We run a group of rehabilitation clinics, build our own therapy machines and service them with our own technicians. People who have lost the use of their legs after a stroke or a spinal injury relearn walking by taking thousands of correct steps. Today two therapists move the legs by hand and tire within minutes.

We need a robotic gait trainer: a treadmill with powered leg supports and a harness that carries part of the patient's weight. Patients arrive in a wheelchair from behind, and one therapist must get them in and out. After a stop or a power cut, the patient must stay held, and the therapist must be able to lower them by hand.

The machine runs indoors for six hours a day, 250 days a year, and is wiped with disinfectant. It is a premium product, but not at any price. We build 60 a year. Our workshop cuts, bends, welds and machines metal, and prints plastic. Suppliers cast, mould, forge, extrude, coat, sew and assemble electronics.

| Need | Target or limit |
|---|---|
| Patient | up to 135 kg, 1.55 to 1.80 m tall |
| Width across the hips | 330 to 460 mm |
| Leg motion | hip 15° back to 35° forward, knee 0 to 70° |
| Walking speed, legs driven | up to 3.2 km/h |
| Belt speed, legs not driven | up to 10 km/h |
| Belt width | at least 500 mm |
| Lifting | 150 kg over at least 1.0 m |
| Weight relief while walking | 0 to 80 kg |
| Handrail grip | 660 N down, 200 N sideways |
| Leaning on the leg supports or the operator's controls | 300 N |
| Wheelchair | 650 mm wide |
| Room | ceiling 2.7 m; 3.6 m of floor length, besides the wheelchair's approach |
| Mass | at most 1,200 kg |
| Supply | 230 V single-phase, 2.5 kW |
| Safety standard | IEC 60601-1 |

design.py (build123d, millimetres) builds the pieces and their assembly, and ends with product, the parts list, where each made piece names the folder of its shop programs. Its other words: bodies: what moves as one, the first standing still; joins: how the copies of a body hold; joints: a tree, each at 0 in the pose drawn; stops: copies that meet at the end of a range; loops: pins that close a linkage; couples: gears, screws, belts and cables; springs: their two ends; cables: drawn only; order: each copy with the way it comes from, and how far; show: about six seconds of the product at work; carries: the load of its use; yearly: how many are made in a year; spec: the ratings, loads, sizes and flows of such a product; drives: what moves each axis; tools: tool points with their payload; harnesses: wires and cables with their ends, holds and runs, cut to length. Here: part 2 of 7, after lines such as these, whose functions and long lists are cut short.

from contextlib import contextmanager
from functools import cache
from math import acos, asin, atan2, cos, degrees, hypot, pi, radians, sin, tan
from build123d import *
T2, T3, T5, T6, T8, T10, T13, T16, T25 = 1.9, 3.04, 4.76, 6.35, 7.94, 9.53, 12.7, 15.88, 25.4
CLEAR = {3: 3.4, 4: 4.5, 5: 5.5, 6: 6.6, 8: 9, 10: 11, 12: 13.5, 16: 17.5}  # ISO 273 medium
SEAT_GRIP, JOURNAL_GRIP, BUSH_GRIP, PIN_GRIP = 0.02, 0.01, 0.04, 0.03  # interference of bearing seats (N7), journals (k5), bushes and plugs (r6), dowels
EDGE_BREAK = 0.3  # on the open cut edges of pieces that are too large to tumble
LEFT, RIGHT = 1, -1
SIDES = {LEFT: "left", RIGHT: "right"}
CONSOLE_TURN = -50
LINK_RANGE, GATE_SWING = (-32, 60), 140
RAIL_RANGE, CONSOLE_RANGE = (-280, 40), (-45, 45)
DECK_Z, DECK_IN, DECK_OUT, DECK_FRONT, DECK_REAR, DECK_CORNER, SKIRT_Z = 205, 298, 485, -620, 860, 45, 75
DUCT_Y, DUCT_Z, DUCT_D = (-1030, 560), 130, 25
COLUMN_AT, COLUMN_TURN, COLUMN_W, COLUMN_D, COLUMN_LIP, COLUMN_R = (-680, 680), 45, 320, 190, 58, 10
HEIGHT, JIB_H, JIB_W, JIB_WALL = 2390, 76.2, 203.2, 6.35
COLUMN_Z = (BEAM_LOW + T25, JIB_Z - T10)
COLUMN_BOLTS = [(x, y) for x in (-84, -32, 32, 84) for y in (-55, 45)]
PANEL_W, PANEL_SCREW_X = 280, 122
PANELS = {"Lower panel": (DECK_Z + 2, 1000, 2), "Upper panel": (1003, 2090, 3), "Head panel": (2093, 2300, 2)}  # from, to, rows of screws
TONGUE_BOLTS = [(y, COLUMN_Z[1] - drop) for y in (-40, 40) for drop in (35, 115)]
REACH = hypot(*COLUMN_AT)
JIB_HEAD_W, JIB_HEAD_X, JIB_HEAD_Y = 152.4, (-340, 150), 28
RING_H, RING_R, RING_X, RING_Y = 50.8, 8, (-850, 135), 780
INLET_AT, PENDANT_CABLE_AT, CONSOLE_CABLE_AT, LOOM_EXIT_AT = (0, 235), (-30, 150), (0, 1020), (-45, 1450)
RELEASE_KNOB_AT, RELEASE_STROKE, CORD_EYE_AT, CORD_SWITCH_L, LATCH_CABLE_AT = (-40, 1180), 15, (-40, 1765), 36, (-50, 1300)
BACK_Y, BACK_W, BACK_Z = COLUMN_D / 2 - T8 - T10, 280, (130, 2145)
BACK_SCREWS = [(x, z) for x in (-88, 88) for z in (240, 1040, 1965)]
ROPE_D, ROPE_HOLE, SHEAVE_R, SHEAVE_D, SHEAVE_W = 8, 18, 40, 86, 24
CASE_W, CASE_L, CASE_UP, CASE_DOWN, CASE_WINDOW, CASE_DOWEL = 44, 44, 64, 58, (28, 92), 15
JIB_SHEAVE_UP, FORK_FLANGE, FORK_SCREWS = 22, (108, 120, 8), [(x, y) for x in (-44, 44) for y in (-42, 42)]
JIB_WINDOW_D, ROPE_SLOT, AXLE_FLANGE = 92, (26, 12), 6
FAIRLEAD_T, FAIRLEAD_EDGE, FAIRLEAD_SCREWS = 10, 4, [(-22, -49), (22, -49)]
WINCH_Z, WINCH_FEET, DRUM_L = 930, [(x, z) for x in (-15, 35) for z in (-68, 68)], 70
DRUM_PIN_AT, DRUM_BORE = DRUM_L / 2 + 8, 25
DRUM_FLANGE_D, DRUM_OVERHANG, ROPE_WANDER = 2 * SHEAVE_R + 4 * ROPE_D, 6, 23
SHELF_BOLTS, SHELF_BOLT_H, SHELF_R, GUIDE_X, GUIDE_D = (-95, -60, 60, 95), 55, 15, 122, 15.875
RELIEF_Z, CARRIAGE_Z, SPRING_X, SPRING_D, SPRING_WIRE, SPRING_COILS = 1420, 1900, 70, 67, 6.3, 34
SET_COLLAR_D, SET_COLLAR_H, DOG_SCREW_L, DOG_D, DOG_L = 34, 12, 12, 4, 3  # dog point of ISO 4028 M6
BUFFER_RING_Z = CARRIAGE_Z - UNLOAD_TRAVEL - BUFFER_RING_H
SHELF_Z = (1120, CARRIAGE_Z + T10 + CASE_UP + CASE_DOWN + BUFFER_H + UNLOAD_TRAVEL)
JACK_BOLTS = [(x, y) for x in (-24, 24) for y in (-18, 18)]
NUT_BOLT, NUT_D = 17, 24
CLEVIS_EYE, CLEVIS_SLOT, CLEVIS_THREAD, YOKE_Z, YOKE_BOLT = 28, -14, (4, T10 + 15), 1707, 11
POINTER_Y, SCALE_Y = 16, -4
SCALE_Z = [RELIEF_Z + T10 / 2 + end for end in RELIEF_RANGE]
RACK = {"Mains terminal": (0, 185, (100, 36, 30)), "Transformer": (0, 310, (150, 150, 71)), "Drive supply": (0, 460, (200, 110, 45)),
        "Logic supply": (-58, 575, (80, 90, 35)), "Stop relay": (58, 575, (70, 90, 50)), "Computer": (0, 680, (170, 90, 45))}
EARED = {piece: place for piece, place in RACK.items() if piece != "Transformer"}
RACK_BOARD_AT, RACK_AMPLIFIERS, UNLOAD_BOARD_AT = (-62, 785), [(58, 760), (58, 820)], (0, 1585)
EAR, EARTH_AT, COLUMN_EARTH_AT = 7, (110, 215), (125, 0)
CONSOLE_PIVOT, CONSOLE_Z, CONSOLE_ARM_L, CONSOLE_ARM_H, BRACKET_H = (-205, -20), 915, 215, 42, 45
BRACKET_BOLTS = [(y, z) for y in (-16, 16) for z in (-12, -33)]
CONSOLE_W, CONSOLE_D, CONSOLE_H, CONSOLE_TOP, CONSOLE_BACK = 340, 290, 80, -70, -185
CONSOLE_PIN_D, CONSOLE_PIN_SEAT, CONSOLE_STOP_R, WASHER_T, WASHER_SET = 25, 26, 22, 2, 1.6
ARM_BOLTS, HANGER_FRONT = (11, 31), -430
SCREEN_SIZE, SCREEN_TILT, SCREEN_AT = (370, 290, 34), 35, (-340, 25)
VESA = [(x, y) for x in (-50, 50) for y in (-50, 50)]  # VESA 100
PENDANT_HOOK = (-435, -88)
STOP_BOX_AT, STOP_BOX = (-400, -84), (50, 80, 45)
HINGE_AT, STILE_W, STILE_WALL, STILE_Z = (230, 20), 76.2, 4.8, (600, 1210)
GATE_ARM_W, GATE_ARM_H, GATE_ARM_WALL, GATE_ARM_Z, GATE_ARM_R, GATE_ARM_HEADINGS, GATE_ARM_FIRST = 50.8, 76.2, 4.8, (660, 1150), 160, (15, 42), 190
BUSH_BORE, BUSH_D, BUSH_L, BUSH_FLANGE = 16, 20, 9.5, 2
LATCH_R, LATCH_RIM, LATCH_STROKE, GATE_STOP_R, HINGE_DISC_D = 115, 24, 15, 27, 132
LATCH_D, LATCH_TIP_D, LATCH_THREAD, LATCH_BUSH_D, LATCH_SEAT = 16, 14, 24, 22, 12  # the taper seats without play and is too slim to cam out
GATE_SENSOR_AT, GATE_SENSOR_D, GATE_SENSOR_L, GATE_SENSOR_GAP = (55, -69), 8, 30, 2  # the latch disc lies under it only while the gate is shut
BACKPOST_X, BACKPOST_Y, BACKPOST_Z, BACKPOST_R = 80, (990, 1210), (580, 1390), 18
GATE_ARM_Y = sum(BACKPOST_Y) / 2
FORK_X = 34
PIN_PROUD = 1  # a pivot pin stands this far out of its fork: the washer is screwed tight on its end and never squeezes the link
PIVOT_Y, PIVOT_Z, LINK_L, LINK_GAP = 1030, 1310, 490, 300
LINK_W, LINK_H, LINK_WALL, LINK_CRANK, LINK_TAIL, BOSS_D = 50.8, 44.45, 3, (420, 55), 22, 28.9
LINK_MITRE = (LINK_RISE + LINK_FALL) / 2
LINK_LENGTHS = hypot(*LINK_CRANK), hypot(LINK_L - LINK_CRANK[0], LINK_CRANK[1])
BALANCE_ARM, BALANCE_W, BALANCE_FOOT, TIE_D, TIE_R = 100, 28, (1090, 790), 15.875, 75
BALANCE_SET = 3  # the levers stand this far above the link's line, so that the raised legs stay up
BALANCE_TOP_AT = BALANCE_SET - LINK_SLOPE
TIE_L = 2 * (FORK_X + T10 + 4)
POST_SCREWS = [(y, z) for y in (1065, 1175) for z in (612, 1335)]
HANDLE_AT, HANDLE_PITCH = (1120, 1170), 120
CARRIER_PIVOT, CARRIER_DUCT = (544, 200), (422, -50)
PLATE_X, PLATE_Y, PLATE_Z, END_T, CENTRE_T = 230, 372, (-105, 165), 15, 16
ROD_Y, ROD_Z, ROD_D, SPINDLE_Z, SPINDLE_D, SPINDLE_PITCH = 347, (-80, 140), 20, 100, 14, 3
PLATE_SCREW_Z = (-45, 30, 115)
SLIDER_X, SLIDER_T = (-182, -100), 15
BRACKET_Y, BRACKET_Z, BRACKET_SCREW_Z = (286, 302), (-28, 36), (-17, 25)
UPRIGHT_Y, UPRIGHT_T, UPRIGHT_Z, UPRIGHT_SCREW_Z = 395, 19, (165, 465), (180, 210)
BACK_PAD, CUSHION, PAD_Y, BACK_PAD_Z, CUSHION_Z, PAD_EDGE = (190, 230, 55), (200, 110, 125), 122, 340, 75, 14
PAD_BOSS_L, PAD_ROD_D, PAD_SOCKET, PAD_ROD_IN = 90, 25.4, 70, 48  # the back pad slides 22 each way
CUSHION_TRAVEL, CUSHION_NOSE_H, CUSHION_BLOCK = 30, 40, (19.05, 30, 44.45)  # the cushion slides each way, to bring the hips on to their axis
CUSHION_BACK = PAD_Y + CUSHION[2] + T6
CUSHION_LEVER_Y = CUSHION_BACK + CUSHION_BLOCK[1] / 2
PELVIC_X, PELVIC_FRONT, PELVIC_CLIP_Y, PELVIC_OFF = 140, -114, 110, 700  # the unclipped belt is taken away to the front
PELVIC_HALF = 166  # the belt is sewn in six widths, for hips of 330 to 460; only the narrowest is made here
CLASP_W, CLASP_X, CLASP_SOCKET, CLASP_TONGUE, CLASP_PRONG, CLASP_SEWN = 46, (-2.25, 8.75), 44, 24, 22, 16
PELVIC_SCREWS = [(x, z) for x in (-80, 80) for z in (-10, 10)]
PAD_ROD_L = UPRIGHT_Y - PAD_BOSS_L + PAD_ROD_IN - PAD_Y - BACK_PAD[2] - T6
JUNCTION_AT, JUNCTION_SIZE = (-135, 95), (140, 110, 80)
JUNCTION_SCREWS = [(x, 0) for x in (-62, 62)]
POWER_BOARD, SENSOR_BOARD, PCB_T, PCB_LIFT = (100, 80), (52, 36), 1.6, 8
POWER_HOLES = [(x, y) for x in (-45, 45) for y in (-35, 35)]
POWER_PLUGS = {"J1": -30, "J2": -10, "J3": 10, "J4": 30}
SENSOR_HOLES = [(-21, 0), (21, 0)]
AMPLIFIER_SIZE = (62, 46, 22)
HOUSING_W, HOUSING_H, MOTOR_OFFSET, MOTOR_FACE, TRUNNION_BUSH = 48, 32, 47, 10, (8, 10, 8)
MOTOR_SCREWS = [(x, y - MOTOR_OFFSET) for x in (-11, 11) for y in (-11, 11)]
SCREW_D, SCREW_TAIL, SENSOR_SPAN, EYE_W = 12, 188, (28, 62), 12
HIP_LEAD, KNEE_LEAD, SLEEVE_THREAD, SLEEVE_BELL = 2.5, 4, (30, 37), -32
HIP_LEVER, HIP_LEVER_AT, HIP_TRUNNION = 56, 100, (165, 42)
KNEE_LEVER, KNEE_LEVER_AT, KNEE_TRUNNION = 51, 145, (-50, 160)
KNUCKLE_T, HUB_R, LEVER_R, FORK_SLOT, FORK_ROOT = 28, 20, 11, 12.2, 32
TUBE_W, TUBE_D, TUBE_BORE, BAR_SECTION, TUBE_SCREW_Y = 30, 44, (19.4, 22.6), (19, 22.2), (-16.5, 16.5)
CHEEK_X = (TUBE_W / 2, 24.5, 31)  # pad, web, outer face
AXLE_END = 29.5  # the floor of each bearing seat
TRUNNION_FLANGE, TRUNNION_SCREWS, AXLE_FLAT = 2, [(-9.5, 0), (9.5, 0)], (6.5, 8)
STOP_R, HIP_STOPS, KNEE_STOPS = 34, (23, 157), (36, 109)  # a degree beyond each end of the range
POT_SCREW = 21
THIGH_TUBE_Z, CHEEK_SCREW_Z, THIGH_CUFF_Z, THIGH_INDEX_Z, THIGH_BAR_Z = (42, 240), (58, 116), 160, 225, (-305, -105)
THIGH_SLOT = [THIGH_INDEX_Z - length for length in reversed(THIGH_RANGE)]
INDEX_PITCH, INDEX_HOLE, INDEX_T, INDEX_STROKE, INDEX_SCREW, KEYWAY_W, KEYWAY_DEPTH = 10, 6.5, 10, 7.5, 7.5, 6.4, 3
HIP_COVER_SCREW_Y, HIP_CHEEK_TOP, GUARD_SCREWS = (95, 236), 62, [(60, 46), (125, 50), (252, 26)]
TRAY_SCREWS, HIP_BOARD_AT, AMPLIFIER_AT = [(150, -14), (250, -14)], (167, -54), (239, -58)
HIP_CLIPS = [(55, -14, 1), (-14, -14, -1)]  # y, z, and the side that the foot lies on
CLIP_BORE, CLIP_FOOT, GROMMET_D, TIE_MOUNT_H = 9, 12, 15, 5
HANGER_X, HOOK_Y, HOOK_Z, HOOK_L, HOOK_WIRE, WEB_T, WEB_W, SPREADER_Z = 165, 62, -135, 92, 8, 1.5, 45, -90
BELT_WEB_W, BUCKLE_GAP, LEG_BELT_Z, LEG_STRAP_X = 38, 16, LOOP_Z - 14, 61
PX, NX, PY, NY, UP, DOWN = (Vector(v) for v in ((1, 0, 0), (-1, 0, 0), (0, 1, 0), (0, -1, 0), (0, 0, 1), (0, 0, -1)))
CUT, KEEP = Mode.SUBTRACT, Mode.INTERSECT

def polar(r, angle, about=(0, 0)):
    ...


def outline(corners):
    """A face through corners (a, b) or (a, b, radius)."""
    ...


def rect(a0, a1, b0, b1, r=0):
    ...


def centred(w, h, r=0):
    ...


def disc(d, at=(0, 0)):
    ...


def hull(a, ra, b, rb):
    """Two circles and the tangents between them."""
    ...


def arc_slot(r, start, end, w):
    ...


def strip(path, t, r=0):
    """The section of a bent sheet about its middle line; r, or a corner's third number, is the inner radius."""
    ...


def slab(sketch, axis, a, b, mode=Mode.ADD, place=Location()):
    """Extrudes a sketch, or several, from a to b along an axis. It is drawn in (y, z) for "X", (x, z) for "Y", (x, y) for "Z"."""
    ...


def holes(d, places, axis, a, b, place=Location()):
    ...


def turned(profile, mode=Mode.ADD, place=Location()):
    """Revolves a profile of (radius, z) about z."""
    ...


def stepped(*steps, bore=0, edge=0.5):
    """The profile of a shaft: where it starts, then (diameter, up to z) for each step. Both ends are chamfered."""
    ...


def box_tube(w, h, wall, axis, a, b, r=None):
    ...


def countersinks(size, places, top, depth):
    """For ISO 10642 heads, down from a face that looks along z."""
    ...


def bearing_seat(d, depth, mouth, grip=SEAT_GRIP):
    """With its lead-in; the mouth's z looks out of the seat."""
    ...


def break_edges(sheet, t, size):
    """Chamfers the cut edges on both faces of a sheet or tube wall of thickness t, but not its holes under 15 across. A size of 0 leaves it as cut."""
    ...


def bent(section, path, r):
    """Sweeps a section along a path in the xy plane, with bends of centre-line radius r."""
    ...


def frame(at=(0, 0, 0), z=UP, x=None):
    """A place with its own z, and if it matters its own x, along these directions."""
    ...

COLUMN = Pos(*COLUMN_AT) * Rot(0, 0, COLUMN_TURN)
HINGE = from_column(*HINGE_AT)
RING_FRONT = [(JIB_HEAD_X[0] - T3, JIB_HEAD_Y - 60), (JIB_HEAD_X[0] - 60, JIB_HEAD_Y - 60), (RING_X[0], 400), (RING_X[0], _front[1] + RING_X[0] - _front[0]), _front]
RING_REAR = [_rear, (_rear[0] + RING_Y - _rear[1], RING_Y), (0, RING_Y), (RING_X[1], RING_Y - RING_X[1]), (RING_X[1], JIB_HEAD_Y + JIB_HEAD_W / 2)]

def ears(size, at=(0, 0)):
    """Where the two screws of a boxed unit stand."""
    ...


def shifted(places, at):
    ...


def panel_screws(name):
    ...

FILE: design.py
def make_column(edge_break=EDGE_BREAK):
    x, y, lip = (COLUMN_W - T8) / 2, (COLUMN_D - T8) / 2, COLUMN_W / 2 - COLUMN_LIP
    with BuildPart() as column:
        slab(strip([(-lip, -y), (-x, -y), (-x, y), (x, y), (x, -y), (lip, -y)], T8, COLUMN_R), "Z", *COLUMN_Z)
        holes(5, [at for name in PANELS for at in panel_screws(name)], "Y", -COLUMN_D, 0)
        holes(6, BACK_SCREWS, "Y", 0, COLUMN_D)
        holes(CLEAR[10], TONGUE_BOLTS, "X", -COLUMN_W, COLUMN_W)
        # The side toward the therapist: console, release, relief scale, inlet and cables
        holes(CLEAR[8], shifted(BRACKET_BOLTS, (CONSOLE_PIVOT[1], CONSOLE_Z)), "X", -COLUMN_W, 0)
        holes(12, [RELEASE_KNOB_AT], "X", -COLUMN_W, 0)
        holes(18, [CORD_EYE_AT], "X", -COLUMN_W, 0)
        slab(hull((POINTER_Y, SCALE_Z[0] - 2), 4.5, (POINTER_Y, SCALE_Z[1] + 2), 4.5), "X", -COLUMN_W, 0, CUT)
        slab(Pos(*INLET_AT) * centred(34, 62, 3), "X", -COLUMN_W, 0, CUT)  # IEC C20 inlet module
        holes(4, shifted([(0, -40), (0, 40)], INLET_AT), "X", -COLUMN_W, 0)
        holes(DUCT_D, [CONSOLE_CABLE_AT, PENDANT_CABLE_AT], "X", -COLUMN_W, 0)
        holes(DUCT_D, [LOOM_EXIT_AT, LATCH_CABLE_AT], "X", 0, COLUMN_W)
        break_edges(column, T8, edge_break)
    return column.part


def make_column_flange():
    with BuildPart() as flange:
        slab(centred(COLUMN_W, COLUMN_D, COLUMN_R + T8), "Z", 0, T25)
        holes(CLEAR[16], COLUMN_BOLTS + [(0, 0)], "Z", 0, T25)
        holes(4, [COLUMN_EARTH_AT], "Z", T25 - 12, T25)
    return flange.part


def make_wing(edge_break=EDGE_BREAK):
    """Closes the deck up to the column, in the column's frame."""
    front, left = -COLUMN_D / 2, -COLUMN_W / 2 + T3 / 2
    edge = lambda x: x + (COLUMN_AT[0] + DECK_OUT + 1) / sin(radians(COLUMN_TURN))
    with BuildPart() as wing:
        slab(strip([(left, SKIRT_Z - DECK_Z), (left, -T3 / 2), (left + 10, -T3 / 2)], T3, T3), "Y", edge(left + 10), front)
        slab(outline([(left + 10, front), (left + 10, edge(left + 10)), (COLUMN_W / 2, edge(COLUMN_W / 2)), (COLUMN_W / 2, front)]), "Z", -T3, 0)
        break_edges(wing, T3, edge_break)
    return wing.part


def make_wing_ledge():
    """Ties the column's lips together and carries the wing."""
    with BuildPart() as ledge:
        slab(rect(-PANEL_W / 2, PANEL_W / 2, -30, 0), "Y", -T10, 0)
    return ledge.part


def panel(name, edge_break):
    low, high, _ = PANELS[name]
    with BuildPart() as sheet:
        slab(rect(-PANEL_W / 2, PANEL_W / 2, low, high, 3), "Y", -T3, 0)
        holes(6.6, panel_screws(name), "Y", -T3, 0)
        if name == "Head panel":  # clears the root sheave
            slab(rect(-18, 18, high - 10, high + 10, 4), "Y", -T3, 0, CUT)
        break_edges(sheet, T3, edge_break)
    return sheet.part


def make_lower_panel(edge_break=EDGE_BREAK):
    return panel("Lower panel", edge_break)


def make_upper_panel(edge_break=EDGE_BREAK):
    return panel("Upper panel", edge_break)


def make_head_panel(edge_break=EDGE_BREAK):
    return panel("Head panel", edge_break)


ROOT_SHEAVE_Y, TIP_SHEAVE_Y = -2 * SHEAVE_R, SHEAVE_R - REACH


def make_jib_plate(edge_break=EDGE_BREAK):
    with BuildPart() as plate:
        slab(centred(COLUMN_W, COLUMN_D, COLUMN_R + T8), "Z", 0, T10)
        slab(Pos(0, ROOT_SHEAVE_Y) * centred(FORK_FLANGE[0] + 4, FORK_FLANGE[1] + 4, 10), "Z", 0, T10, CUT)
        break_edges(plate, T10, edge_break)
    return plate.part


def make_jib_tongue():
    with BuildPart() as tongue:
        slab(outline([(-65, 0), (-65, -145, 15), (65, -145, 15), (65, 0)]), "X", -T13 / 2, T13 / 2)
        holes(10, shifted(TONGUE_BOLTS, (0, -COLUMN_Z[1])), "X", -T13, T13)
    return tongue.part


JIB_SPAN = ((JIB_HEAD_Y + JIB_HEAD_W / 2) / cos(radians(COLUMN_TURN)) - REACH, COLUMN_D / 2)
ROOT_FORK, TIP_FORK = Pos(0, ROOT_SHEAVE_Y), Pos(0, -JIB_HEAD_Y) * COLUMN * Pos(0, TIP_SHEAVE_Y)
ROPE_SLOT_ENDS = [(s * (ROPE_SLOT[0] - ROPE_SLOT[1]) / 2 - JIB_HEAD_Y - (JIB_HEAD_W - JIB_WALL) / 2, JIB_SHEAVE_UP + SHEAVE_R - JIB_H / 2) for s in SIDES]


def fork_window(fork):
    """In a jib tube's floor, with the threads for a sheave fork."""
    holes(JIB_WINDOW_D, [(0, 0)], "Z", -JIB_H, 0, fork)
    holes(8, FORK_SCREWS, "Z", -JIB_H, 0, fork)


def make_jib_beam():
    tip, root = JIB_SPAN
    with BuildPart() as beam:
        box_tube(JIB_W, JIB_H, JIB_WALL, "Y", tip - JIB_W, root)
        split(bisect_by=Plane((0, tip, 0), z_dir=(*polar(1, 90 - COLUMN_TURN), 0)))
        fork_window(ROOT_FORK)
    return beam.part


def make_jib_head():
    with BuildPart() as head:
        box_tube(JIB_HEAD_W, JIB_H, JIB_WALL, "X", *JIB_HEAD_X)
        fork_window(TIP_FORK)
        slab(hull(ROPE_SLOT_ENDS[0], ROPE_SLOT[1] / 2, ROPE_SLOT_ENDS[1], ROPE_SLOT[1] / 2), "Y", 0, JIB_HEAD_W, CUT)  # the rope comes through the beam
    return head.part


def jib_cap(w):
    with BuildPart() as cap:
        slab(centred(w, JIB_H, JIB_WALL + 1), "Z", 0, T3)
    return cap.part


def make_head_cap():
    return jib_cap(JIB_HEAD_W)


def make_beam_cap():
    return jib_cap(JIB_W)


def ring_bar(path, edge_break):
    with BuildPart() as bar:
        slab(strip(path, T6, RING_R), "Z", -RING_H / 2, RING_H / 2)
        break_edges(bar, T6, edge_break)
    return bar.part


def make_front_stay(edge_break=EDGE_BREAK):
    return ring_bar(RING_FRONT, edge_break)


def make_rear_stay(edge_break=EDGE_BREAK):
    return ring_bar(RING_REAR, edge_break)


# ---------------------------------------------------------------- body-weight support
def make_back_plate():
    with BuildPart() as plate:
        slab(rect(-BACK_W / 2, BACK_W / 2, *BACK_Z, 10), "Y", 0, T10)
        holes(CLEAR[6], BACK_SCREWS, "Y", 0, T10)
        holes(8, shifted(WINCH_FEET, (0, WINCH_Z)) + [(s * YOKE_BOLT, YOKE_Z) for s in SIDES] + [RACK["Transformer"][:2]], "Y", 0, T10)
        holes(8, [(x, z) for x in SHELF_BOLTS for z in (SHELF_Z[0] + SHELF_BOLT_H, SHELF_Z[1] - SHELF_BOLT_H)], "Y", 0, T10)
        holes(4, [at for x, z, size in EARED.values() for at in ears(size, (x, z))] + [at for centre in RACK_AMPLIFIERS for at in ears(AMPLIFIER_SIZE, centre)], "Y", 0, T10)
        holes(3, shifted(POWER_HOLES, RACK_BOARD_AT) + shifted(SENSOR_HOLES, UNLOAD_BOARD_AT), "Y", 0, T10)
        holes(20, [(s * (BACK_W / 2 - 30), BACK_Z[1] - 25) for s in SIDES], "Y", 0, T10)  # for the crane's shackles
        holes(4, [EARTH_AT], "Y", 0, T10)
    return plate.part


def make_shelf():
    """Below, it carries the screw jack; turned over at the top, it carries the fixed sheave and meets the buffer of the moving one."""
    back = BACK_Y - T8 / 2
    with BuildPart() as shelf:
        slab(strip([(-32, -T8 / 2), (back, -T8 / 2), (back, SHELF_BOLT_H + 18)], T8, SHELF_R), "X", -BACK_W / 2, BACK_W / 2)
        holes(CLEAR[8], [(x, SHELF_BOLT_H) for x in SHELF_BOLTS], "Y", 0, BACK_Y)
        holes(CLEAR[8], [(s * GUIDE_X, 0) for s in SIDES], "Z", -T8, 0)
        holes(CLEAR[6], JACK_BOLTS, "Z", -T8, 0)
        holes(ROPE_HOLE, [(0, 0)] + [(k * 2 * SHEAVE_R, SHEAVE_R) for k in (0, 1)], "Z", -T8, 0)
        slab(hull((-2 * SHEAVE_R - ROPE_WANDER, SHEAVE_R), 6, (-2 * SHEAVE_R + ROPE_WANDER, SHEAVE_R), 6), "Z", -T8, 0, CUT)  # the rope wanders along the drum
        holes(CLEAR[10], [(SHEAVE_R, SHEAVE_R)], "Z", -T8, 0)
        holes(5.2, [(SHEAVE_R - CASE_DOWEL, SHEAVE_R)], "Z", -T8, 0)
    return shelf.part


def make_guide_rod():
    length = SHELF_Z[1] - SHELF_Z[0]
    with BuildPart() as rod:
        slab(disc(GUIDE_D), "Z", 0, length)
        holes(8, [(0, 0)], "Z", 0, 20)
        holes(8, [(0, 0)], "Z", length - 20, length)
        holes(DOG_D + 0.2, [(0, BUFFER_RING_Z - SET_COLLAR_H / 2 - SHELF_Z[0])], "Y", -GUIDE_D, GUIDE_D)  # locks the collar under the buffer ring
    return rod.part


def spring_plate(centre_hole):
    slab(centred(2 * GUIDE_X + 36, 56, 8), "Z", 0, T10)
    holes(BUSH_D, [(s * GUIDE_X, 0) for s in SIDES], "Z", 0, T10)
    holes(8, [(s * SPRING_X, 0) for s in SIDES], "Z", 0, T10)
    holes(centre_hole, [(0, 0)], "Z", 0, T10)


def make_relief_plate():
    with BuildPart() as plate:
        spring_plate(NUT_D + 0.5)
        holes(4, [(s * NUT_BOLT, 0) for s in SIDES], "Z", 0, T10)
        holes(5 - PIN_GRIP, [(POINTER_Y, T10 / 2)], "X", -BACK_W / 2, -GUIDE_X)
    return plate.part


def make_carriage_plate():
    with BuildPart() as plate:
        spring_plate(CLEAR[10])
        holes(5.2, [(0, -CASE_DOWEL)], "Z", 0, T10)
    return plate.part


def make_clevis():
    with BuildPart() as clevis:
        turned(stepped(-CLEVIS_EYE - LEVER_R, (KNUCKLE_T, 0), (7.7, CLEVIS_THREAD[0]), (10, CLEVIS_THREAD[1]), edge=1))
        slab(rect(-FORK_SLOT / 2, FORK_SLOT / 2, -60, CLEVIS_SLOT), "Y", -20, 20, CUT)
        holes(8 - PIN_GRIP, [(0, -CLEVIS_EYE)], "X", -20, 20)
    return clevis.part


def make_drive_yoke():
    _, inner, outer = CHEEK_X
    with BuildPart() as yoke:
        slab(rect(-outer, outer, -14, BACK_Y, 2), "Z", -15, 15)
        slab(rect(-inner, inner, -40, BACK_Y - 12, 7), "Z", -15, 15, CUT)
        holes(10, [(0, 0)], "X", -outer, outer)
        for s in SIDES:
            holes(4, TRUNNION_SCREWS, "X", s * (outer - 11), s * outer)
        holes(CLEAR[8], [(s * YOKE_BOLT, 0) for s in SIDES], "Y", 0, BACK_Y)
    return yoke.part


def make_sheave():
    groove, rim, half = 4.3, SHEAVE_D / 2, SHEAVE_W / 2
    root, seat = SHEAVE_R - ROPE_D / 2, (30 - SEAT_GRIP) / 2
    with BuildPart() as sheave:
        turned([(12.5, -half), (rim, -half), (rim, -groove), (root, -groove, groove), (root, groove, groove), (rim, groove), (rim, half), (seat + 0.3, half), (seat, half - 0.3), (seat, -9), (12.5, -9)])  # seat for two 6200
    return sheave.part


def make_sheave_case():
    """Its window is close enough round the rim to keep the rope in."""
    with BuildPart() as case:
        slab(rect(-CASE_W / 2, CASE_W / 2, -CASE_DOWN, CASE_UP, 3), "Y", -CASE_L / 2, CASE_L / 2)
        slab(centred(*CASE_WINDOW, 7), "Y", -CASE_L, CASE_L, CUT)
        holes(10.2, [(0, 0)], "X", -CASE_W, CASE_W)
        holes(10, [(0, 0)], "Z", 0, CASE_UP)
        holes(8, [(0, 0)], "Z", -CASE_DOWN, 0)  # for the carriage's buffer
        holes(5 - PIN_GRIP, [(0, CASE_DOWEL)], "Z", 0, CASE_UP)  # a dowel keeps it in the rope's plane
    return case.part


def make_sheave_fork():
    """Holds a sheave up in the jib, whose roof keeps the rope in; about the sheave's middle."""
    w, length, t = FORK_FLANGE
    low, half = -JIB_SHEAVE_UP - t, CASE_W / 2
    with BuildPart() as fork:
        slab(centred(w, length, 10), "Z", low, -JIB_SHEAVE_UP)
        slab([rect(s * CASE_WINDOW[0] / 2, s * half, -CASE_L / 2, CASE_L / 2) for s in SIDES], "Z", -JIB_SHEAVE_UP, 16)
        slab(centred(*CASE_WINDOW, 7), "Z", low, -JIB_SHEAVE_UP, CUT)
        holes(10, [(0, 0)], "X", -half, half)
        holes(4, TRUNNION_SCREWS, "X", -half, 0)
        holes(CLEAR[8], FORK_SCREWS, "Z", low, -JIB_SHEAVE_UP)
        slab(hull((-half - 6, 0), 4.5, (-w, 0), 4.5), "Z", low, -JIB_SHEAVE_UP, CUT)  # for the load pin's lead
        holes(5, FAIRLEAD_SCREWS, "Z", low, -JIB_SHEAVE_UP)
    return fork.part


def make_sheave_pin():
    with BuildPart() as pin:
        turned(stepped(-CASE_W, (9.97, 0), (28, AXLE_FLANGE)))
        holes(CLEAR[4], TRUNNION_SCREWS, "Z", 0, AXLE_FLANGE)
    return pin.part


def make_fairlead():
    """A rounded throat under the tip sheave, open toward it: leads the rope when the patient sways."""
    throat, front, rear = ROPE_D / 2 + 3, -SHEAVE_R - 24, 8 - SHEAVE_R
    half = [(throat, -SHEAVE_R - throat, throat), (throat, rear, 5), (34, rear, 8), (34, front, 12)]
    with BuildPart() as plate:
        slab(outline(half + [(-x, *rest) for x, *rest in reversed(half)]), "Z", -FAIRLEAD_T, 0)
        fillet([edge for face in plate.faces().filter_by(Axis.Z) for edge in face.edges()], FAIRLEAD_EDGE)
        holes(CLEAR[5], FAIRLEAD_SCREWS, "Z", -FAIRLEAD_T, 0)
    return plate.part


SHEAVE_SPACER = CASE_WINDOW[0] / 2 - 9


def spacer(length):
    with BuildPart() as sleeve:
        turned(stepped(0, (15, length), bore=10.2, edge=0.3))
    return sleeve.part


def make_sheave_spacer():
    return spacer(SHEAVE_SPACER)


def make_winch_drum():
    """Takes the whole rope in one layer."""
    half, core = DRUM_L / 2, SHEAVE_R - ROPE_D / 2
    outer = -half - DRUM_OVERHANG
    with BuildPart() as drum:
        turned(stepped(outer, (DRUM_FLANGE_D, outer + 5), (2 * core, half - 5), (DRUM_FLANGE_D, half), (44, half + 16), bore=DRUM_BORE))
        holes(8 - PIN_GRIP, [(0, DRUM_PIN_AT)], "Y", -30, 30)
        holes(9, [(0, core + 6)], "Z", outer, outer + 5)  # the rope's end is knotted behind it
    return drum.part


SCALE_TICKS = [((2 if k % 2 else -6, 10), SCALE_Z[0] + k * (SCALE_Z[1] - SCALE_Z[0]) / 16) for k in range(17)]  # one for each 5 kg


def make_relief_scale(edge_break=EDGE_BREAK):
    with BuildPart() as rule:
        slab(rect(-12, 12, SCALE_Z[0] - 15, SCALE_Z[1] + 15, 3), "X", -T2, 0)
        break_edges(rule, T2, edge_break)
        slab([rect(*span, z - 0.1, z + 0.1) for span, z in SCALE_TICKS], "X", -T2, 0.3 - T2, CUT)
    return rule.part


# ---------------------------------------------------------------- console
def make_console_bracket():
    wall = -COLUMN_W / 2 - CONSOLE_PIVOT[0]
    middle = CONSOLE_TURN - COLUMN_TURN - 90
    with BuildPart() as bracket:
        slab(outline([(wall, -30), (wall, 30), (-30, 30, 30), (-30, -30, 30)]), "Z", -BRACKET_H, 0)
        holes(CONSOLE_PIN_SEAT, [(0, 0)], "Z", -BRACKET_H, 0)
        slab(arc_slot(CONSOLE_STOP_R, middle + CONSOLE_RANGE[0], middle + CONSOLE_RANGE[1], 8.4), "Z", -7, 0, CUT)
        holes(8, BRACKET_BOLTS, "X", wall - 20, wall)
    return bracket.part


def make_console_pin():
    with BuildPart() as pin:
        turned(stepped(-BRACKET_H + 1, (CONSOLE_PIN_SEAT + BUSH_GRIP, 0), (CONSOLE_PIN_D - 0.06, CONSOLE_ARM_H + WASHER_SET)))
        holes(6, [(0, 0)], "Z", CONSOLE_ARM_H - 18, CONSOLE_ARM_H + 2)
    return pin.part


def make_console_arm():
    with BuildPart() as arm:
        slab(outline([(30, 30, 30), (-30, 30, 30), (-30, -15, 30), (-17, -45, 30), (-17, -CONSOLE_ARM_L), (17, -CONSOLE_ARM_L), (17, -45, 30), (30, -15, 30)]), "Z", 0, CONSOLE_ARM_H)
        holes(CONSOLE_PIN_D, [(0, 0)], "Z", 0, CONSOLE_ARM_H)
        holes(8 - PIN_GRIP, [(0, -CONSOLE_STOP_R)], "Z", 0, 16)
        holes(8, [(0, z) for z in ARM_BOLTS], "Y", -CONSOLE_ARM_L, 22 - CONSOLE_ARM_L)
    return arm.part


SCREEN = Pos(0, *SCREEN_AT) * Rot(SCREEN_TILT, 0, 0)


def make_console_hanger():
    """The angle from the arm's end that the shell hangs under and the screen stands on."""
    back, foot = -CONSOLE_ARM_L - T8 / 2, CONSOLE_TOP + T8 / 2
    with BuildPart() as angle:
        slab(strip([(back, CONSOLE_ARM_H + 6), (back, foot), (HANGER_FRONT, foot)], T8, 12), "X", -70, 70)
        holes(CLEAR[8], [(0, z) for z in ARM_BOLTS], "Y", back - T8, back + T8)
    return angle.part


def make_screen_stand():
    on_plate = lambda y: tuple((SCREEN * Pos(0, y, -T6 / 2)).position)[1:]
    knee = on_plate(-85)
    with BuildPart() as stand:
        slab(strip([on_plate(65), knee, (knee[0], CONSOLE_TOP + T8)], T6, 10), "X", -65, 65)
        holes(CLEAR[4], VESA, "Z", -T6, 0, SCREEN)
    return stand.part


def make_console_shell(edge_break=EDGE_BREAK):
    x, front, low = (CONSOLE_W - T3) / 2, CONSOLE_BACK - CONSOLE_D, CONSOLE_TOP - CONSOLE_H
    with BuildPart() as shell:
        slab(strip([(-x, low), (-x, CONSOLE_TOP - T3 / 2), (x, CONSOLE_TOP - T3 / 2), (x, low)], T3, T3), "Y", front, CONSOLE_BACK)
        holes(CLEAR[4], [PENDANT_HOOK], "X", 0, CONSOLE_W)
        holes(CLEAR[4], [STOP_BOX_AT], "X", -CONSOLE_W, 0)
        break_edges(shell, T3, edge_break)
    return shell.part


def make_console_floor(edge_break=EDGE_BREAK):
    low, back = CONSOLE_TOP - CONSOLE_H + T3 / 2, CONSOLE_BACK - T3 / 2
    with BuildPart() as floor:
        slab(strip([(CONSOLE_BACK - CONSOLE_D, low), (back, low), (back, CONSOLE_TOP - 2 * T3)], T3, T3), "X", T3 - CONSOLE_W / 2, CONSOLE_W / 2 - T3)
        break_edges(floor, T3, edge_break)
    return floor.part


# ---------------------------------------------------------------- gate and parallelogram
_bend = polar(GATE_ARM_FIRST, GATE_ARM_HEADINGS[0])
_rise = GATE_ARM_Y - HINGE[1]
GATE_ARM_PATH = [polar(STILE_W / 2, GATE_ARM_HEADINGS[0]), _bend, (_bend[0] + (_rise - _bend[1]) / tan(radians(GATE_ARM_HEADINGS[1])), _rise), (-FORK_X - T10 - HINGE[0], _rise)]
_clear = degrees(asin((BALANCE_W + TIE_D) / 2 / TIE_R))
# The first two ties are the stops that the balance levers meet
POST_TIES = [polar(TIE_R, BALANCE_SET - LINK_RANGE[0] + _clear, (PIVOT_Y, PIVOT_Z)), polar(TIE_R, BALANCE_SET - LINK_RANGE[1] - _clear, (PIVOT_Y, PIVOT_Z)), (1180, 1250), (1180, 740), (1020, 740)]
POST_PIVOTS = [(PIVOT_Y, PIVOT_Z), (PIVOT_Y, PIVOT_Z - LINK_GAP)]
LATCH_AT = polar(LATCH_R, GATE_ARM_HEADINGS[0] - COLUMN_TURN)  # over the upper arm


def make_hinge_lug():
    wall = COLUMN_W / 2 - HINGE_AT[0]
    with BuildPart() as lug:
        slab(outline([(wall, -85), (40, -72, 40), (40, 45, 40), (wall, 55)]), "Z", 0, T16)
        holes(BUSH_D, [(0, 0)], "Z", 0, T16)
    return lug.part


def make_latch_lug():
    wall, tip, front = COLUMN_W / 2 - HINGE_AT[0], LATCH_AT[0] + LATCH_RIM, LATCH_AT[1] - LATCH_RIM
    with BuildPart() as lug:
        slab(outline([(wall, front), (tip, front, LATCH_RIM), (tip, -42, LATCH_RIM), (25, 45, 40), (wall, 55)]), "Z", 0, T16)
        holes(BUSH_D, [(0, 0)], "Z", 0, T16)
        holes(LATCH_THREAD, [LATCH_AT], "Z", 0, T16)
        holes(GATE_SENSOR_D, [GATE_SENSOR_AT], "Z", 0, T16)
        holes(12 - PIN_GRIP, [(-GATE_STOP_R, 0)], "Z", 0, T16)
    return lug.part


def make_hinge_disc():
    with BuildPart() as plate:
        slab(disc(HINGE_DISC_D), "Z", 0, T13)
        holes(12, [(0, 0)], "Z", 0, T13)
    return plate.part


def make_latch_disc():
    with BuildPart() as plate:
        slab(hull((0, 0), HINGE_DISC_D / 2, LATCH_AT, LATCH_RIM), "Z", 0, T13)
        holes(12, [(0, 0)], "Z", 0, T13)
        holes(LATCH_BUSH_D, [LATCH_AT], "Z", 0, T13)
        slab(arc_slot(GATE_STOP_R, 181 - GATE_SWING, 179, 13), "Z", 0, T13, CUT)
    return plate.part


def make_gate_stile():
    with BuildPart() as stile:
        box_tube(STILE_W, STILE_W, STILE_WALL, "Z", *STILE_Z)
    return stile.part


def make_gate_arm():
    w, h, wall = GATE_ARM_W, GATE_ARM_H, GATE_ARM_WALL
    with BuildPart() as arm:
        bent(centred(w, h, wall + 1) - centred(w - 2 * wall, h - 2 * wall, 1), GATE_ARM_PATH, GATE_ARM_R)
    return arm.part


def make_post_plate(edge_break=EDGE_BREAK):
    with BuildPart() as plate:
        slab(rect(BACKPOST_Y[0] + 8, BACKPOST_Y[1] - 10, BACKPOST_Z[0] + 10, BACKPOST_Z[1] - 5, 10), "X", -T10 / 2, T10 / 2)
        break_edges(plate, T10, edge_break)
        holes(BUSH_BORE, POST_PIVOTS, "X", -T10, T10)
        holes(TIE_D + 0.4, POST_TIES, "X", -T10, T10)
        holes(10 - PIN_GRIP, [BALANCE_FOOT], "X", -T10, T10)
        holes(6, POST_SCREWS, "X", -T10, T10)
        slab(rect(1075, 1165, 840, 1070, 25), "X", -T10, T10, CUT)
        holes(30, [polar(BALANCE_ARM, BALANCE_TOP_AT, POST_PIVOTS[0])], "X", -T10, T10)  # reaches the gas spring's upper pin
    return plate.part


def make_post_tie():
    with BuildPart() as tie:
        slab(disc(TIE_D), "X", -TIE_L / 2, TIE_L / 2)
    return tie.part


def post_cover(side, edge_break=0):
    x, (front, rear) = side * (BACKPOST_X - T2 / 2), (BACKPOST_Y[0] + T2 / 2, BACKPOST_Y[1] - T2 / 2)
    with BuildPart() as cover:
        slab(strip([(side * 0.5, front), (x, front), (x, rear), (side * 0.5, rear)], T2, BACKPOST_R - T2), "Z", BACKPOST_Z[0] + T5, BACKPOST_Z[1] - T5)
        slab([rect(-FORK_X, FORK_X, PIVOT_Z - 72, PIVOT_Z + 100, 5), rect(-FORK_X, FORK_X, PIVOT_Z - LINK_GAP - 55, PIVOT_Z - LINK_GAP + 165, 5)], "Y", front - T2, front + T2, CUT)
        holes(7, POST_SCREWS, "X", 0, 2 * x)
        if side == LEFT:
            holes(CLEAR[6], [(HANDLE_AT[0], HANDLE_AT[1] + s * HANDLE_PITCH / 2) for s in SIDES], "X", 0, 2 * x)
        else:  # windows for the gate arms
            slab([Pos(GATE_ARM_Y, z) * centred(GATE_ARM_W + 6, GATE_ARM_H + 6, 6) for z in GATE_ARM_Z], "X", 0, 2 * x, CUT)
        break_edges(cover, T2, edge_break)
    return cover.part


def make_left_post_cover(edge_break=EDGE_BREAK):
    return post_cover(LEFT, edge_break)


def post_half(keep, edge_break):
    """The right cover is parted along the gate arms."""
    with BuildPart() as half:
        add(post_cover(RIGHT))
        split(bisect_by=Plane((0, GATE_ARM_Y + keep * 0.5, 0), z_dir=PY * keep))
        break_edges(half, T2, edge_break)
    return half.part


def make_front_post_cover(edge_break=EDGE_BREAK):
    return post_half(-1, edge_break)


def make_rear_post_cover(edge_break=EDGE_BREAK):
    return post_half(1, edge_break)


def post_cap(notch):
    with BuildPart() as cap:
        slab(rect(-BACKPOST_X, BACKPOST_X, *BACKPOST_Y, BACKPOST_R), "Z", 0, T5)
        if notch:
            slab(rect(-FORK_X, FORK_X, BACKPOST_Y[0] - 10, BACKPOST_Y[0] + notch, 5), "Z", 0, T5, CUT)
    return cap.part


def make_post_top():
    return post_cap(110)


def make_post_bottom():
    return post_cap(0)


def link_tube(length):
    """From its pivot along x to the mitre at the crank."""
    with BuildPart() as link:
        box_tube(LINK_W, LINK_H, LINK_WALL, "X", -LINK_TAIL, length + LINK_H)
        split(bisect_by=Plane((length, 0, 0), z_dir=(-cos(radians(LINK_MITRE)), 0, sin(radians(LINK_MITRE)))))
        holes(29, [(0, 0)], "Y", -LINK_W, LINK_W)
    return link.part


def make_link_beam():
    return link_tube(LINK_LENGTHS[0])


def make_link_nose():
    return link_tube(LINK_LENGTHS[1])


def make_link_boss():
    half = FORK_X - BUSH_FLANGE - 0.2
    with BuildPart() as boss:
        turned(stepped(-half, (BOSS_D, half), bore=BUSH_D))
    return boss.part


def make_balance_lever():
    half, tip = BALANCE_W / 2, BALANCE_ARM + BALANCE_W / 2
    with BuildPart() as lever:
        slab(outline([(-38, -38, 38), (16, -38, 38), (45, -half, 15), (tip, -half, half), (tip, half, half), (45, half, 15), (16, 38, 38), (-38, 38, 38)]), "X", -T5 / 2, T5 / 2)
        holes(BOSS_D + 0.6, [(0, 0)], "X", -T5, T5)
        holes(10 - PIN_GRIP, [(BALANCE_ARM, 0)], "X", -T5, T5)
    return lever.part


def make_pivot_pin():
    grip = 2 * (FORK_X + T10) + PIN_PROUD
    with BuildPart() as pin:
        turned(stepped(-grip, (BUSH_BORE - 0.04, 0), (25, 5)))
        holes(8, [(0, 0)], "Z", -grip, 22 - grip)
    return pin.part


def make_lever_spacer():
    return spacer((LINK_W - EYE_W) / 2 - 0.1)


def make_anchor_spacer():
    return spacer(FORK_X - EYE_W / 2 - 0.1)


# ---------------------------------------------------------------- pelvis frame
END_X = PLATE_X - END_T / 2

RODS = [(ROD_Y, z) for z in ROD_Z]
CARRIER_PIVOTS = [CARRIER_PIVOT, (CARRIER_PIVOT[0], CARRIER_PIVOT[1] - LINK_GAP)]


def make_carrier_plate(edge_break=EDGE_BREAK):
    front, rear, top, low = PLATE_Y + T10, CARRIER_PIVOT[0] + 24, CARRIER_PIVOT[1] + 24, CARRIER_PIVOT[1] - LINK_GAP - 24
    with BuildPart() as plate:
        slab(outline([(front, low, 3), (rear, low, 20), (rear, low + 55, 20), (480, low + 90, 30), (480, top - 130, 30), (rear, top - 95, 20), (rear, top, 20), (front, top, 3)]), "X", -T10 / 2, T10 / 2)
        holes(BUSH_BORE, CARRIER_PIVOTS, "X", -T10, T10)
        holes(38, [CARRIER_DUCT], "X", -T10, T10)
        holes(CLEAR[6], [(UPRIGHT_Y + UPRIGHT_T / 2, z) for z in UPRIGHT_SCREW_Z], "X", -T10, T10)
        holes(5, [(0, z) for z in PLATE_SCREW_Z], "Y", front, front + 16)
        break_edges(plate, T10, edge_break)
    return plate.part


def make_pelvis_plate(edge_break=EDGE_BREAK):
    columns = [0] + [s * x for s in SIDES for x in (FORK_X + T10 / 2, END_X)]
    with BuildPart() as plate:
        slab(rect(-PLATE_X, PLATE_X, *PLATE_Z, 8), "Y", 0, T10)
        slab([rect(60, 200, -70, 125, 18), rect(-200, -60, -70, 25, 18)], "Y", 0, T10, CUT)
        holes(CLEAR[5], [(x, z) for x in columns for z in PLATE_SCREW_Z], "Y", 0, T10)
        holes(3, shifted(POWER_HOLES, JUNCTION_AT), "Y", 0, T10)
        holes(4, shifted(JUNCTION_SCREWS, JUNCTION_AT), "Y", 0, T10)
        break_edges(plate, T10, edge_break)
    return plate.part


def rod_holder(profile, t):
    slab(outline(profile), "X", -t / 2, t / 2)
    holes(ROD_D, RODS, "X", -t, t)
    holes(5, [(0, z) for z in PLATE_SCREW_Z], "Y", PLATE_Y - 16, PLATE_Y)


def make_end_plate():
    front, (low, top) = ROD_Y - 20, PLATE_Z
    with BuildPart() as plate:
        rod_holder([(PLATE_Y, low), (PLATE_Y, top), (front + 10, top), (front, top - 10), (front, low + 10), (front + 10, low)], END_T)
        holes(14, [(ROD_Y, SPINDLE_Z)], "X", -END_T, END_T)
        holes(6, [(0, ROD_Y)], "Z", ROD_Z[1], top)
        holes(8, [(0, ROD_Y)], "Z", low, ROD_Z[0])
    return plate.part


CUSHION_BLOCK_X = (CENTRE_T + CUSHION_BLOCK[0]) / 2
CUSHION_SCREWS = [(CUSHION_BLOCK_X, z) for z in (-14, 14)]


def make_centre_plate():
    """The cushion slides on its slotted nose."""
    front, nose, half, (low, top) = ROD_Y - 20, CUSHION_BACK - T6 - CUSHION_TRAVEL - 2, CUSHION_NOSE_H / 2, PLATE_Z
    with BuildPart() as plate:
        rod_holder([(PLATE_Y, low), (PLATE_Y, top), (front + 10, top), (front, top - 10), (front, CUSHION_Z + half, 10), (nose, CUSHION_Z + half, 2), (nose, CUSHION_Z - half, 2),
                    (front, CUSHION_Z - half, 10), (front, low + 10), (front + 10, low)], CENTRE_T)
        holes(SPINDLE_D + 1, [(ROD_Y, SPINDLE_Z)], "X", -CENTRE_T, CENTRE_T)
        slab(hull((CUSHION_LEVER_Y - CUSHION_TRAVEL, CUSHION_Z), 3.5, (CUSHION_LEVER_Y + CUSHION_TRAVEL, CUSHION_Z), 3.5), "X", -CENTRE_T, CENTRE_T, CUT)
    return plate.part


def make_cushion_block():
    w, length, h = CUSHION_BLOCK
    with BuildPart() as block:
        slab(centred(w, h), "Y", 0, length)
        holes(6, shifted(CUSHION_SCREWS, (-CUSHION_BLOCK_X, 0)), "Y", 0, length)
        holes(6, [(length / 2, 0)], "X", -w, w)
    return block.part


def make_slider_plate():
    front, rear = ROD_Y - 21, ROD_Y + 21
    low, top = ROD_Z[0] - 21, ROD_Z[1] + 21
    with BuildPart() as plate:
        slab(outline([(rear - 10, low), (rear, low + 10), (rear, top - 10), (rear - 10, top), (front + 10, top), (front, top - 10), (front, BRACKET_Z[1] + 20, 10), (BRACKET_Y[1], BRACKET_Z[1]),
                      (BRACKET_Y[1], BRACKET_Z[0]), (front, BRACKET_Z[0] - 20, 10), (front, low + 10), (front + 10, low)]), "X", -SLIDER_T / 2, SLIDER_T / 2)
        holes(23, RODS, "X", -SLIDER_T, SLIDER_T)
        holes(NUT_D + 0.5, [(ROD_Y, SPINDLE_Z)], "X", -SLIDER_T, SLIDER_T)
        holes(4, [(ROD_Y, SPINDLE_Z + s * NUT_BOLT) for s in SIDES], "X", -SLIDER_T, SLIDER_T)
        holes(6, [(0, z) for z in BRACKET_SCREW_Z], "Y", BRACKET_Y[1], BRACKET_Y[1] + 18)
    return plate.part


SLIDER_TUBE_L = SLIDER_X[1] - SLIDER_X[0] - SLIDER_T


def make_slider_tube():
    with BuildPart() as sleeve:
        turned(stepped(0, (36, SLIDER_TUBE_L), bore=ROD_D + 0.5))
    return sleeve.part


CHEEK_MIDDLE = (CHEEK_X[0] + CHEEK_X[2]) / 2
CHEEK_BOLTS = [(s * CHEEK_MIDDLE, z) for s in SIDES for z in BRACKET_SCREW_Z]
SLIDER_BOLTS = [(x + SLIDER_T / 2, z) for x in SLIDER_X for z in BRACKET_SCREW_Z]


def make_hip_bracket():
    """Turned end for end, it serves the other hip."""
    with BuildPart() as bracket:
        slab(rect(SLIDER_X[0], CHEEK_X[2], *BRACKET_Z, 4), "Y", *BRACKET_Y)
        holes(CLEAR[6], CHEEK_BOLTS + SLIDER_BOLTS, "Y", *BRACKET_Y)
        holes(11, CHEEK_BOLTS, "Y", BRACKET_Y[1] - 7, BRACKET_Y[1])
        holes(11, SLIDER_BOLTS, "Y", BRACKET_Y[0], BRACKET_Y[0] + 7)
        slab(rect(-158, -110, BRACKET_Z[0] + 18, BRACKET_Z[1] - 18, 10), "Y", *BRACKET_Y, CUT)
    return bracket.part


def make_upright():
    with BuildPart() as upright:
        slab(rect(-FORK_X, FORK_X, *UPRIGHT_Z, 3), "Y", 0, UPRIGHT_T)
        slab(hull((0, 255), 4.25, (0, UPRIGHT_Z[1] - 20), 4.25), "Y", 0, UPRIGHT_T, CUT)
        for s in SIDES:
            holes(6, [(UPRIGHT_T / 2, z) for z in UPRIGHT_SCREW_Z], "X", s * (FORK_X - 18), s * FORK_X)
    return upright.part


def make_pad_boss():
    with BuildPart() as boss:
        turned(stepped(0, (44, PAD_BOSS_L), edge=1.5))
        holes(PAD_ROD_D + 0.2, [(0, 0)], "Z", PAD_BOSS_L - PAD_SOCKET, PAD_BOSS_L)
        holes(6, [(0, 0)], "Z", 0, PAD_BOSS_L - PAD_SOCKET - 2)
        holes(6, [(0, PAD_BOSS_L - PAD_ROD_IN / 4)], "X", -22, 0)
    return boss.part


def make_pad_rod():
    with BuildPart() as rod:
        slab(disc(PAD_ROD_D), "Z", 0, PAD_ROD_L)
        holes(6, [(0, 0)], "Z", PAD_ROD_L - 20, PAD_ROD_L)
    return rod.part


def pad_plate(size, screws):
    with BuildPart() as plate:
        slab(centred(size[0] - 4, size[1] - 4, 18), "Z", -T6, 0)
        countersinks(6, screws, 0, T6)
    return plate.part


def make_back_pad_plate():
    return pad_plate(BACK_PAD, [(0, 0)])


def make_cushion_plate():
    with BuildPart() as plate:
        add(pad_plate(CUSHION, CUSHION_SCREWS))
        slab(centred(CENTRE_T + 0.6, CUSHION_NOSE_H + 0.6), "Z", -T6, 0, CUT)
        holes(5, PELVIC_SCREWS, "Z", -T6, 0)
    return plate.part


def pad(size):
    """Integral-skin foam, which wipes clean."""
    with BuildPart() as foam:
        extrude(centred(size[0], size[1], 22), size[2], dir=UP, taper=2)
        fillet(foam.faces().sort_by(Axis.Z)[-1].edges(), PAD_EDGE)
    return foam.part


def make_back_pad():
    return pad(BACK_PAD)


def make_cushion():
    """Hollow where the centre plate's nose enters it."""
    with BuildPart() as foam:
        add(pad(CUSHION))
        extrude(centred(CENTRE_T + 8, CUSHION_NOSE_H + 8, 4), 2 * CUSHION_TRAVEL + 4, dir=UP, taper=2, mode=CUT)
    return foam.part


def make_pelvic_tab():
    """Screwed to the back of the cushion's plate, it carries a clasp's socket."""
    back, socket = CUSHION_BACK + WEB_T / 2, PELVIC_CLIP_Y + CLASP_SOCKET
    path = [(PELVIC_X, socket - CLASP_SEWN), (PELVIC_X, socket + 10, 20), (CUSHION[0] / 2 + 1, back), (PELVIC_SCREWS[-1][0] - 14, back)]
    with BuildPart() as webbing:
        slab(strip(path, WEB_T, WEB_T), "Z", -BELT_WEB_W / 2, BELT_WEB_W / 2)
        holes(CLEAR[5], PELVIC_SCREWS, "Y", CUSHION_BACK, back + WEB_T)
    return webbing.part


def make_pelvic_belt():
    """It holds the pelvis against the cushion, and is unclipped and taken off before the legs are raised."""
    ends = PELVIC_CLIP_Y - CLASP_TONGUE + CLASP_SEWN
    half = [(PELVIC_X, ends), (PELVIC_X, PELVIC_CLIP_Y - 30, 20), (PELVIC_HALF, PELVIC_CLIP_Y - 90, 40), (PELVIC_HALF, PELVIC_FRONT)]
    with BuildPart() as webbing:
        slab(strip(half + [(-x, *rest) for x, *rest in reversed(half)], WEB_T, 80), "Z", -BELT_WEB_W / 2, BELT_WEB_W / 2)
    return webbing.part


def make_clasp_socket():
    """About its mouth; the prongs are pinched through the notches in its edges."""
    inner, outer = CLASP_X
    with BuildPart() as socket:
        slab(rect(0, CLASP_SOCKET, -CLASP_W / 2, CLASP_W / 2, 3), "X", inner, outer)
        slab(rect(0, CLASP_PRONG + 2, -20, 20), "X", inner + 1.5, outer - 1.5, CUT)
        slab([disc(18, (14, s * 27)) for s in SIDES], "X", inner, outer, CUT)
        slab(centred(WEB_T, BELT_WEB_W), "Y", CLASP_SOCKET - CLASP_SEWN, CLASP_SOCKET, CUT)
    return socket.part


def make_clasp_tongue():
    inner, outer = CLASP_X
    with BuildPart() as tongue:
        slab(rect(-CLASP_TONGUE, 0, -CLASP_W / 2, CLASP_W / 2, 3), "X", inner, outer)
        slab([rect(0, CLASP_PRONG, z - 2.95, z + 2.95) for z in (-17, 0, 17)], "X", inner + 1.55, outer - 1.55)
        slab(centred(WEB_T, BELT_WEB_W), "Y", -CLASP_TONGUE, CLASP_SEWN - CLASP_TONGUE, CUT)
    return tongue.part


def make_junction_cover():
    w, h, d = JUNCTION_SIZE
    with BuildPart() as cover:
        slab(centred(w, h, 6), "Z", 0, d)
        slab(centred(w - 5, h - 5, 3.5), "Z", 0, d - 2.5, CUT)
        slab([disc(14, at) for at in JUNCTION_SCREWS], "Z", 0, d)
        holes(CLEAR[4], JUNCTION_SCREWS, "Z", 0, d)
        holes(9, JUNCTION_SCREWS, "Z", 43, d)
        for plug, wall in (("J1", -1), ("J3", 1), ("J4", 1)):  # cable slots
            slab(hull((POWER_PLUGS[plug], -10), 8, (POWER_PLUGS[plug], 64), 8), "Y", wall * (h / 2 - 3), wall * h / 2, CUT)
    return cover.part


def bare_board(size, screws):
    with BuildPart() as board:
        slab(centred(*size), "Z", 0, PCB_T)
        holes(3.2, screws, "Z", 0, PCB_T)
    return board.part


def make_power_board():
    return bare_board(POWER_BOARD, POWER_HOLES)


def make_sensor_board():
    return bare_board(SENSOR_BOARD, SENSOR_HOLES)


# ---------------------------------------------------------------- linear drive
def make_drive_housing():
    half, top, nose = HOUSING_W / 2, HOUSING_H / 2, -MOTOR_OFFSET - 22
    with BuildPart() as housing:
        slab(outline([(half, half - 1, 12), (-half, half - 1, 12), (-half, nose, 22), (half, nose, 22)]), "Z", -top, top)
        slab(rect(-half, half, nose, -half), "Z", -top, MOTOR_FACE, CUT)
        holes(31, [(0, 0)], "Z", -top, top)
        for s in SIDES:
            bearing_seat(37, 9, frame((0, 0, s * top), UP * s))  # 7904
        holes(15.5, [(0, -MOTOR_OFFSET)], "Z", 0, top)
        holes(CLEAR[3], MOTOR_SCREWS, "Z", 0, top)
        holes(TRUNNION_BUSH[1], [(0, 0)], "X", -half, half)
    return housing.part


def make_nut_sleeve():
    """The ball nut screws into its bell; bearings and pulley are locked on its tail. Both threads are M20 x 1."""
    top = HOUSING_H / 2
    with BuildPart() as sleeve:
        turned(stepped(SLEEVE_BELL, (28, -top - 2), (25, -top), (20, SLEEVE_THREAD[0] - 2.5), (18.5, SLEEVE_THREAD[0]), (20, SLEEVE_THREAD[1]), bore=SCREW_D + 1))
        holes(20, [(0, 0)], "Z", SLEEVE_BELL, SLEEVE_BELL + 13)
    return sleeve.part


def make_trunnion():
    with BuildPart() as pin:
        turned(stepped(16 - CHEEK_X[2], (7.96, CHEEK_X[1] - CHEEK_X[2]), (9.97, 0), (28, TRUNNION_FLANGE), edge=0.4))
        holes(CLEAR[4], TRUNNION_SCREWS, "Z", 0, TRUNNION_FLANGE)
    return pin.part


# ---------------------------------------------------------------- legs
def cheek(side, profile, pads, trunnion, stops):
    """One side of a joint's fork: a web with pads, a boss for the bearing and the stop pins, and the drive's trunnion."""
    face, web, outer = (side * x for x in CHEEK_X)
    slab(outline(profile), "X", web, outer)
    pins = [polar(STOP_R, a) for a in stops]
    for pad in [*pads, *(hull((0, 0), 25, pin, 7) for pin in pins), hull(pins[0], 7, pins[1], 7)]:
        slab(pad, "X", face, web)
    bearing_seat(35, AXLE_END - CHEEK_X[0], frame((face, 0, 0), NX * side))  # 4202
    holes(30, [(0, 0)], "X", face, outer)
    holes(10, [trunnion], "X", face, outer)
    holes(4, shifted(TRUNNION_SCREWS, trunnion), "X", face, outer)
    holes(8 - PIN_GRIP, pins, "X", face, outer)
    holes(3, [(s * POT_SCREW, 0) for s in SIDES], "X", face, outer)


def hip_cheek(side):
    rear, top, low = BRACKET_Y[0], HIP_CHEEK_TOP, BRACKET_Z[0] + 4
    profile = [(-42, -42, 42), (30, -42, 30), (60, low, 20), (rear, low), (rear, top, 16), (70, top, 20), (30, 42, 20), (-42, 42, 42)]
    with BuildPart() as plate:
        pads = [outline([(rear - 26, low), (rear, low), (rear, top, 16), (rear - 26, top)]), *(rect(y - 9, y + 9, top - 18, top, 3) for y in HIP_COVER_SCREW_Y)]
        cheek(side, profile, pads, HIP_TRUNNION, HIP_STOPS)
        slab([rect(55, 135, 8, 34, 12), rect(190, 243, 0, 40, 12)], "X", 0, side * CHEEK_X[2], CUT)
        holes(4, TRAY_SCREWS + GUARD_SCREWS + [(y, z + CLIP_FOOT * way) for y, z, way in HIP_CLIPS], "X", 0, side * CHEEK_X[2])
        holes(6, [(side * CHEEK_MIDDLE, z) for z in BRACKET_SCREW_Z], "Y", rear - 17, rear)
        holes(4, [(side * CHEEK_MIDDLE, y) for y in HIP_COVER_SCREW_Y], "Z", top - 13, top)
    return plate.part


def make_left_hip_cheek():
    return hip_cheek(LEFT)


def make_right_hip_cheek():
    return hip_cheek(RIGHT)


CHEEK_SCREWS = [(y, z) for y in TUBE_SCREW_Y for z in CHEEK_SCREW_Z]


def knee_cheek(side):
    profile = [(-42, -42, 42), (42, -42, 42), (42, 28, 20), (22, 46, 12), (22, 126, 6), (-28, 126, 8), (-33, 178, 15), (-68, 178, 17), (-68, 140, 30), (-24, 62, 20), (-24, 42, 8), (-42, 22, 20)]
    with BuildPart() as plate:
        cheek(side, profile, [rect(-22, 22, 51, 126, 6)], KNEE_TRUNNION, KNEE_STOPS)
        holes(CLEAR[5], CHEEK_SCREWS, "X", 0, side * CHEEK_X[2])
        slab(rect(-11, 11, 68, 106, 10), "X", 0, side * CHEEK_X[2], CUT)
    return plate.part


def make_left_knee_cheek():
    return knee_cheek(LEFT)


def make_right_knee_cheek():
    return knee_cheek(RIGHT)


def knuckle(body, lever, angle):
    """The hub that turns in a fork, with the lever for the drive's rod eye."""
    half, eye = KNUCKLE_T / 2, polar(lever, angle)
    slab([hull((0, 0), HUB_R, eye, LEVER_R), outline(body)], "X", -half, half)
    slab(hull((0, FORK_ROOT), FORK_SLOT / 2, (0, 2 * lever), FORK_SLOT / 2), "Z", -HUB_R, HUB_R, CUT, Rot(angle, 0, 0))
    holes(15, [(0, 0)], "X", -half, half)
    holes(8 - PIN_GRIP, [eye], "X", -half, half)
    holes(6, [(0, 0)], "Y", 0, 2 * HUB_R)


def index_bar(root, tip, slot):
    """The inner member of a telescope: a row of index holes, and a keyway whose ends are its stops."""
    (w, d), nose = BAR_SECTION, tip + (3 if root > tip else -3)
    slab(outline([(-d / 2, root), (d / 2, root), (d / 2, nose), (d / 2 - 1, tip), (1 - d / 2, tip), (-d / 2, nose)]), "X", -w / 2, w / 2)
    holes(INDEX_HOLE, [(0, z) for z in range(slot[0], slot[1] + 1, INDEX_PITCH)], "X", -w, w)
    slab(hull((0, slot[0]), KEYWAY_W / 2, (0, slot[1]), KEYWAY_W / 2), "Y", d / 2 - KEYWAY_DEPTH, d, CUT)


def make_thigh_bar():
    shoulder = THIGH_BAR_Z[1]
    with BuildPart() as bar:
        index_bar(shoulder, THIGH_BAR_Z[0], THIGH_SLOT)
        knuckle([(HUB_R, 0), (-HUB_R, 0), (-HUB_R, shoulder + 22, 10), (-BAR_SECTION[1] / 2, shoulder), (BAR_SECTION[1] / 2, shoulder), (HUB_R, shoulder + 22, 10)], HIP_LEVER, HIP_LEVER_AT)
    return bar.part
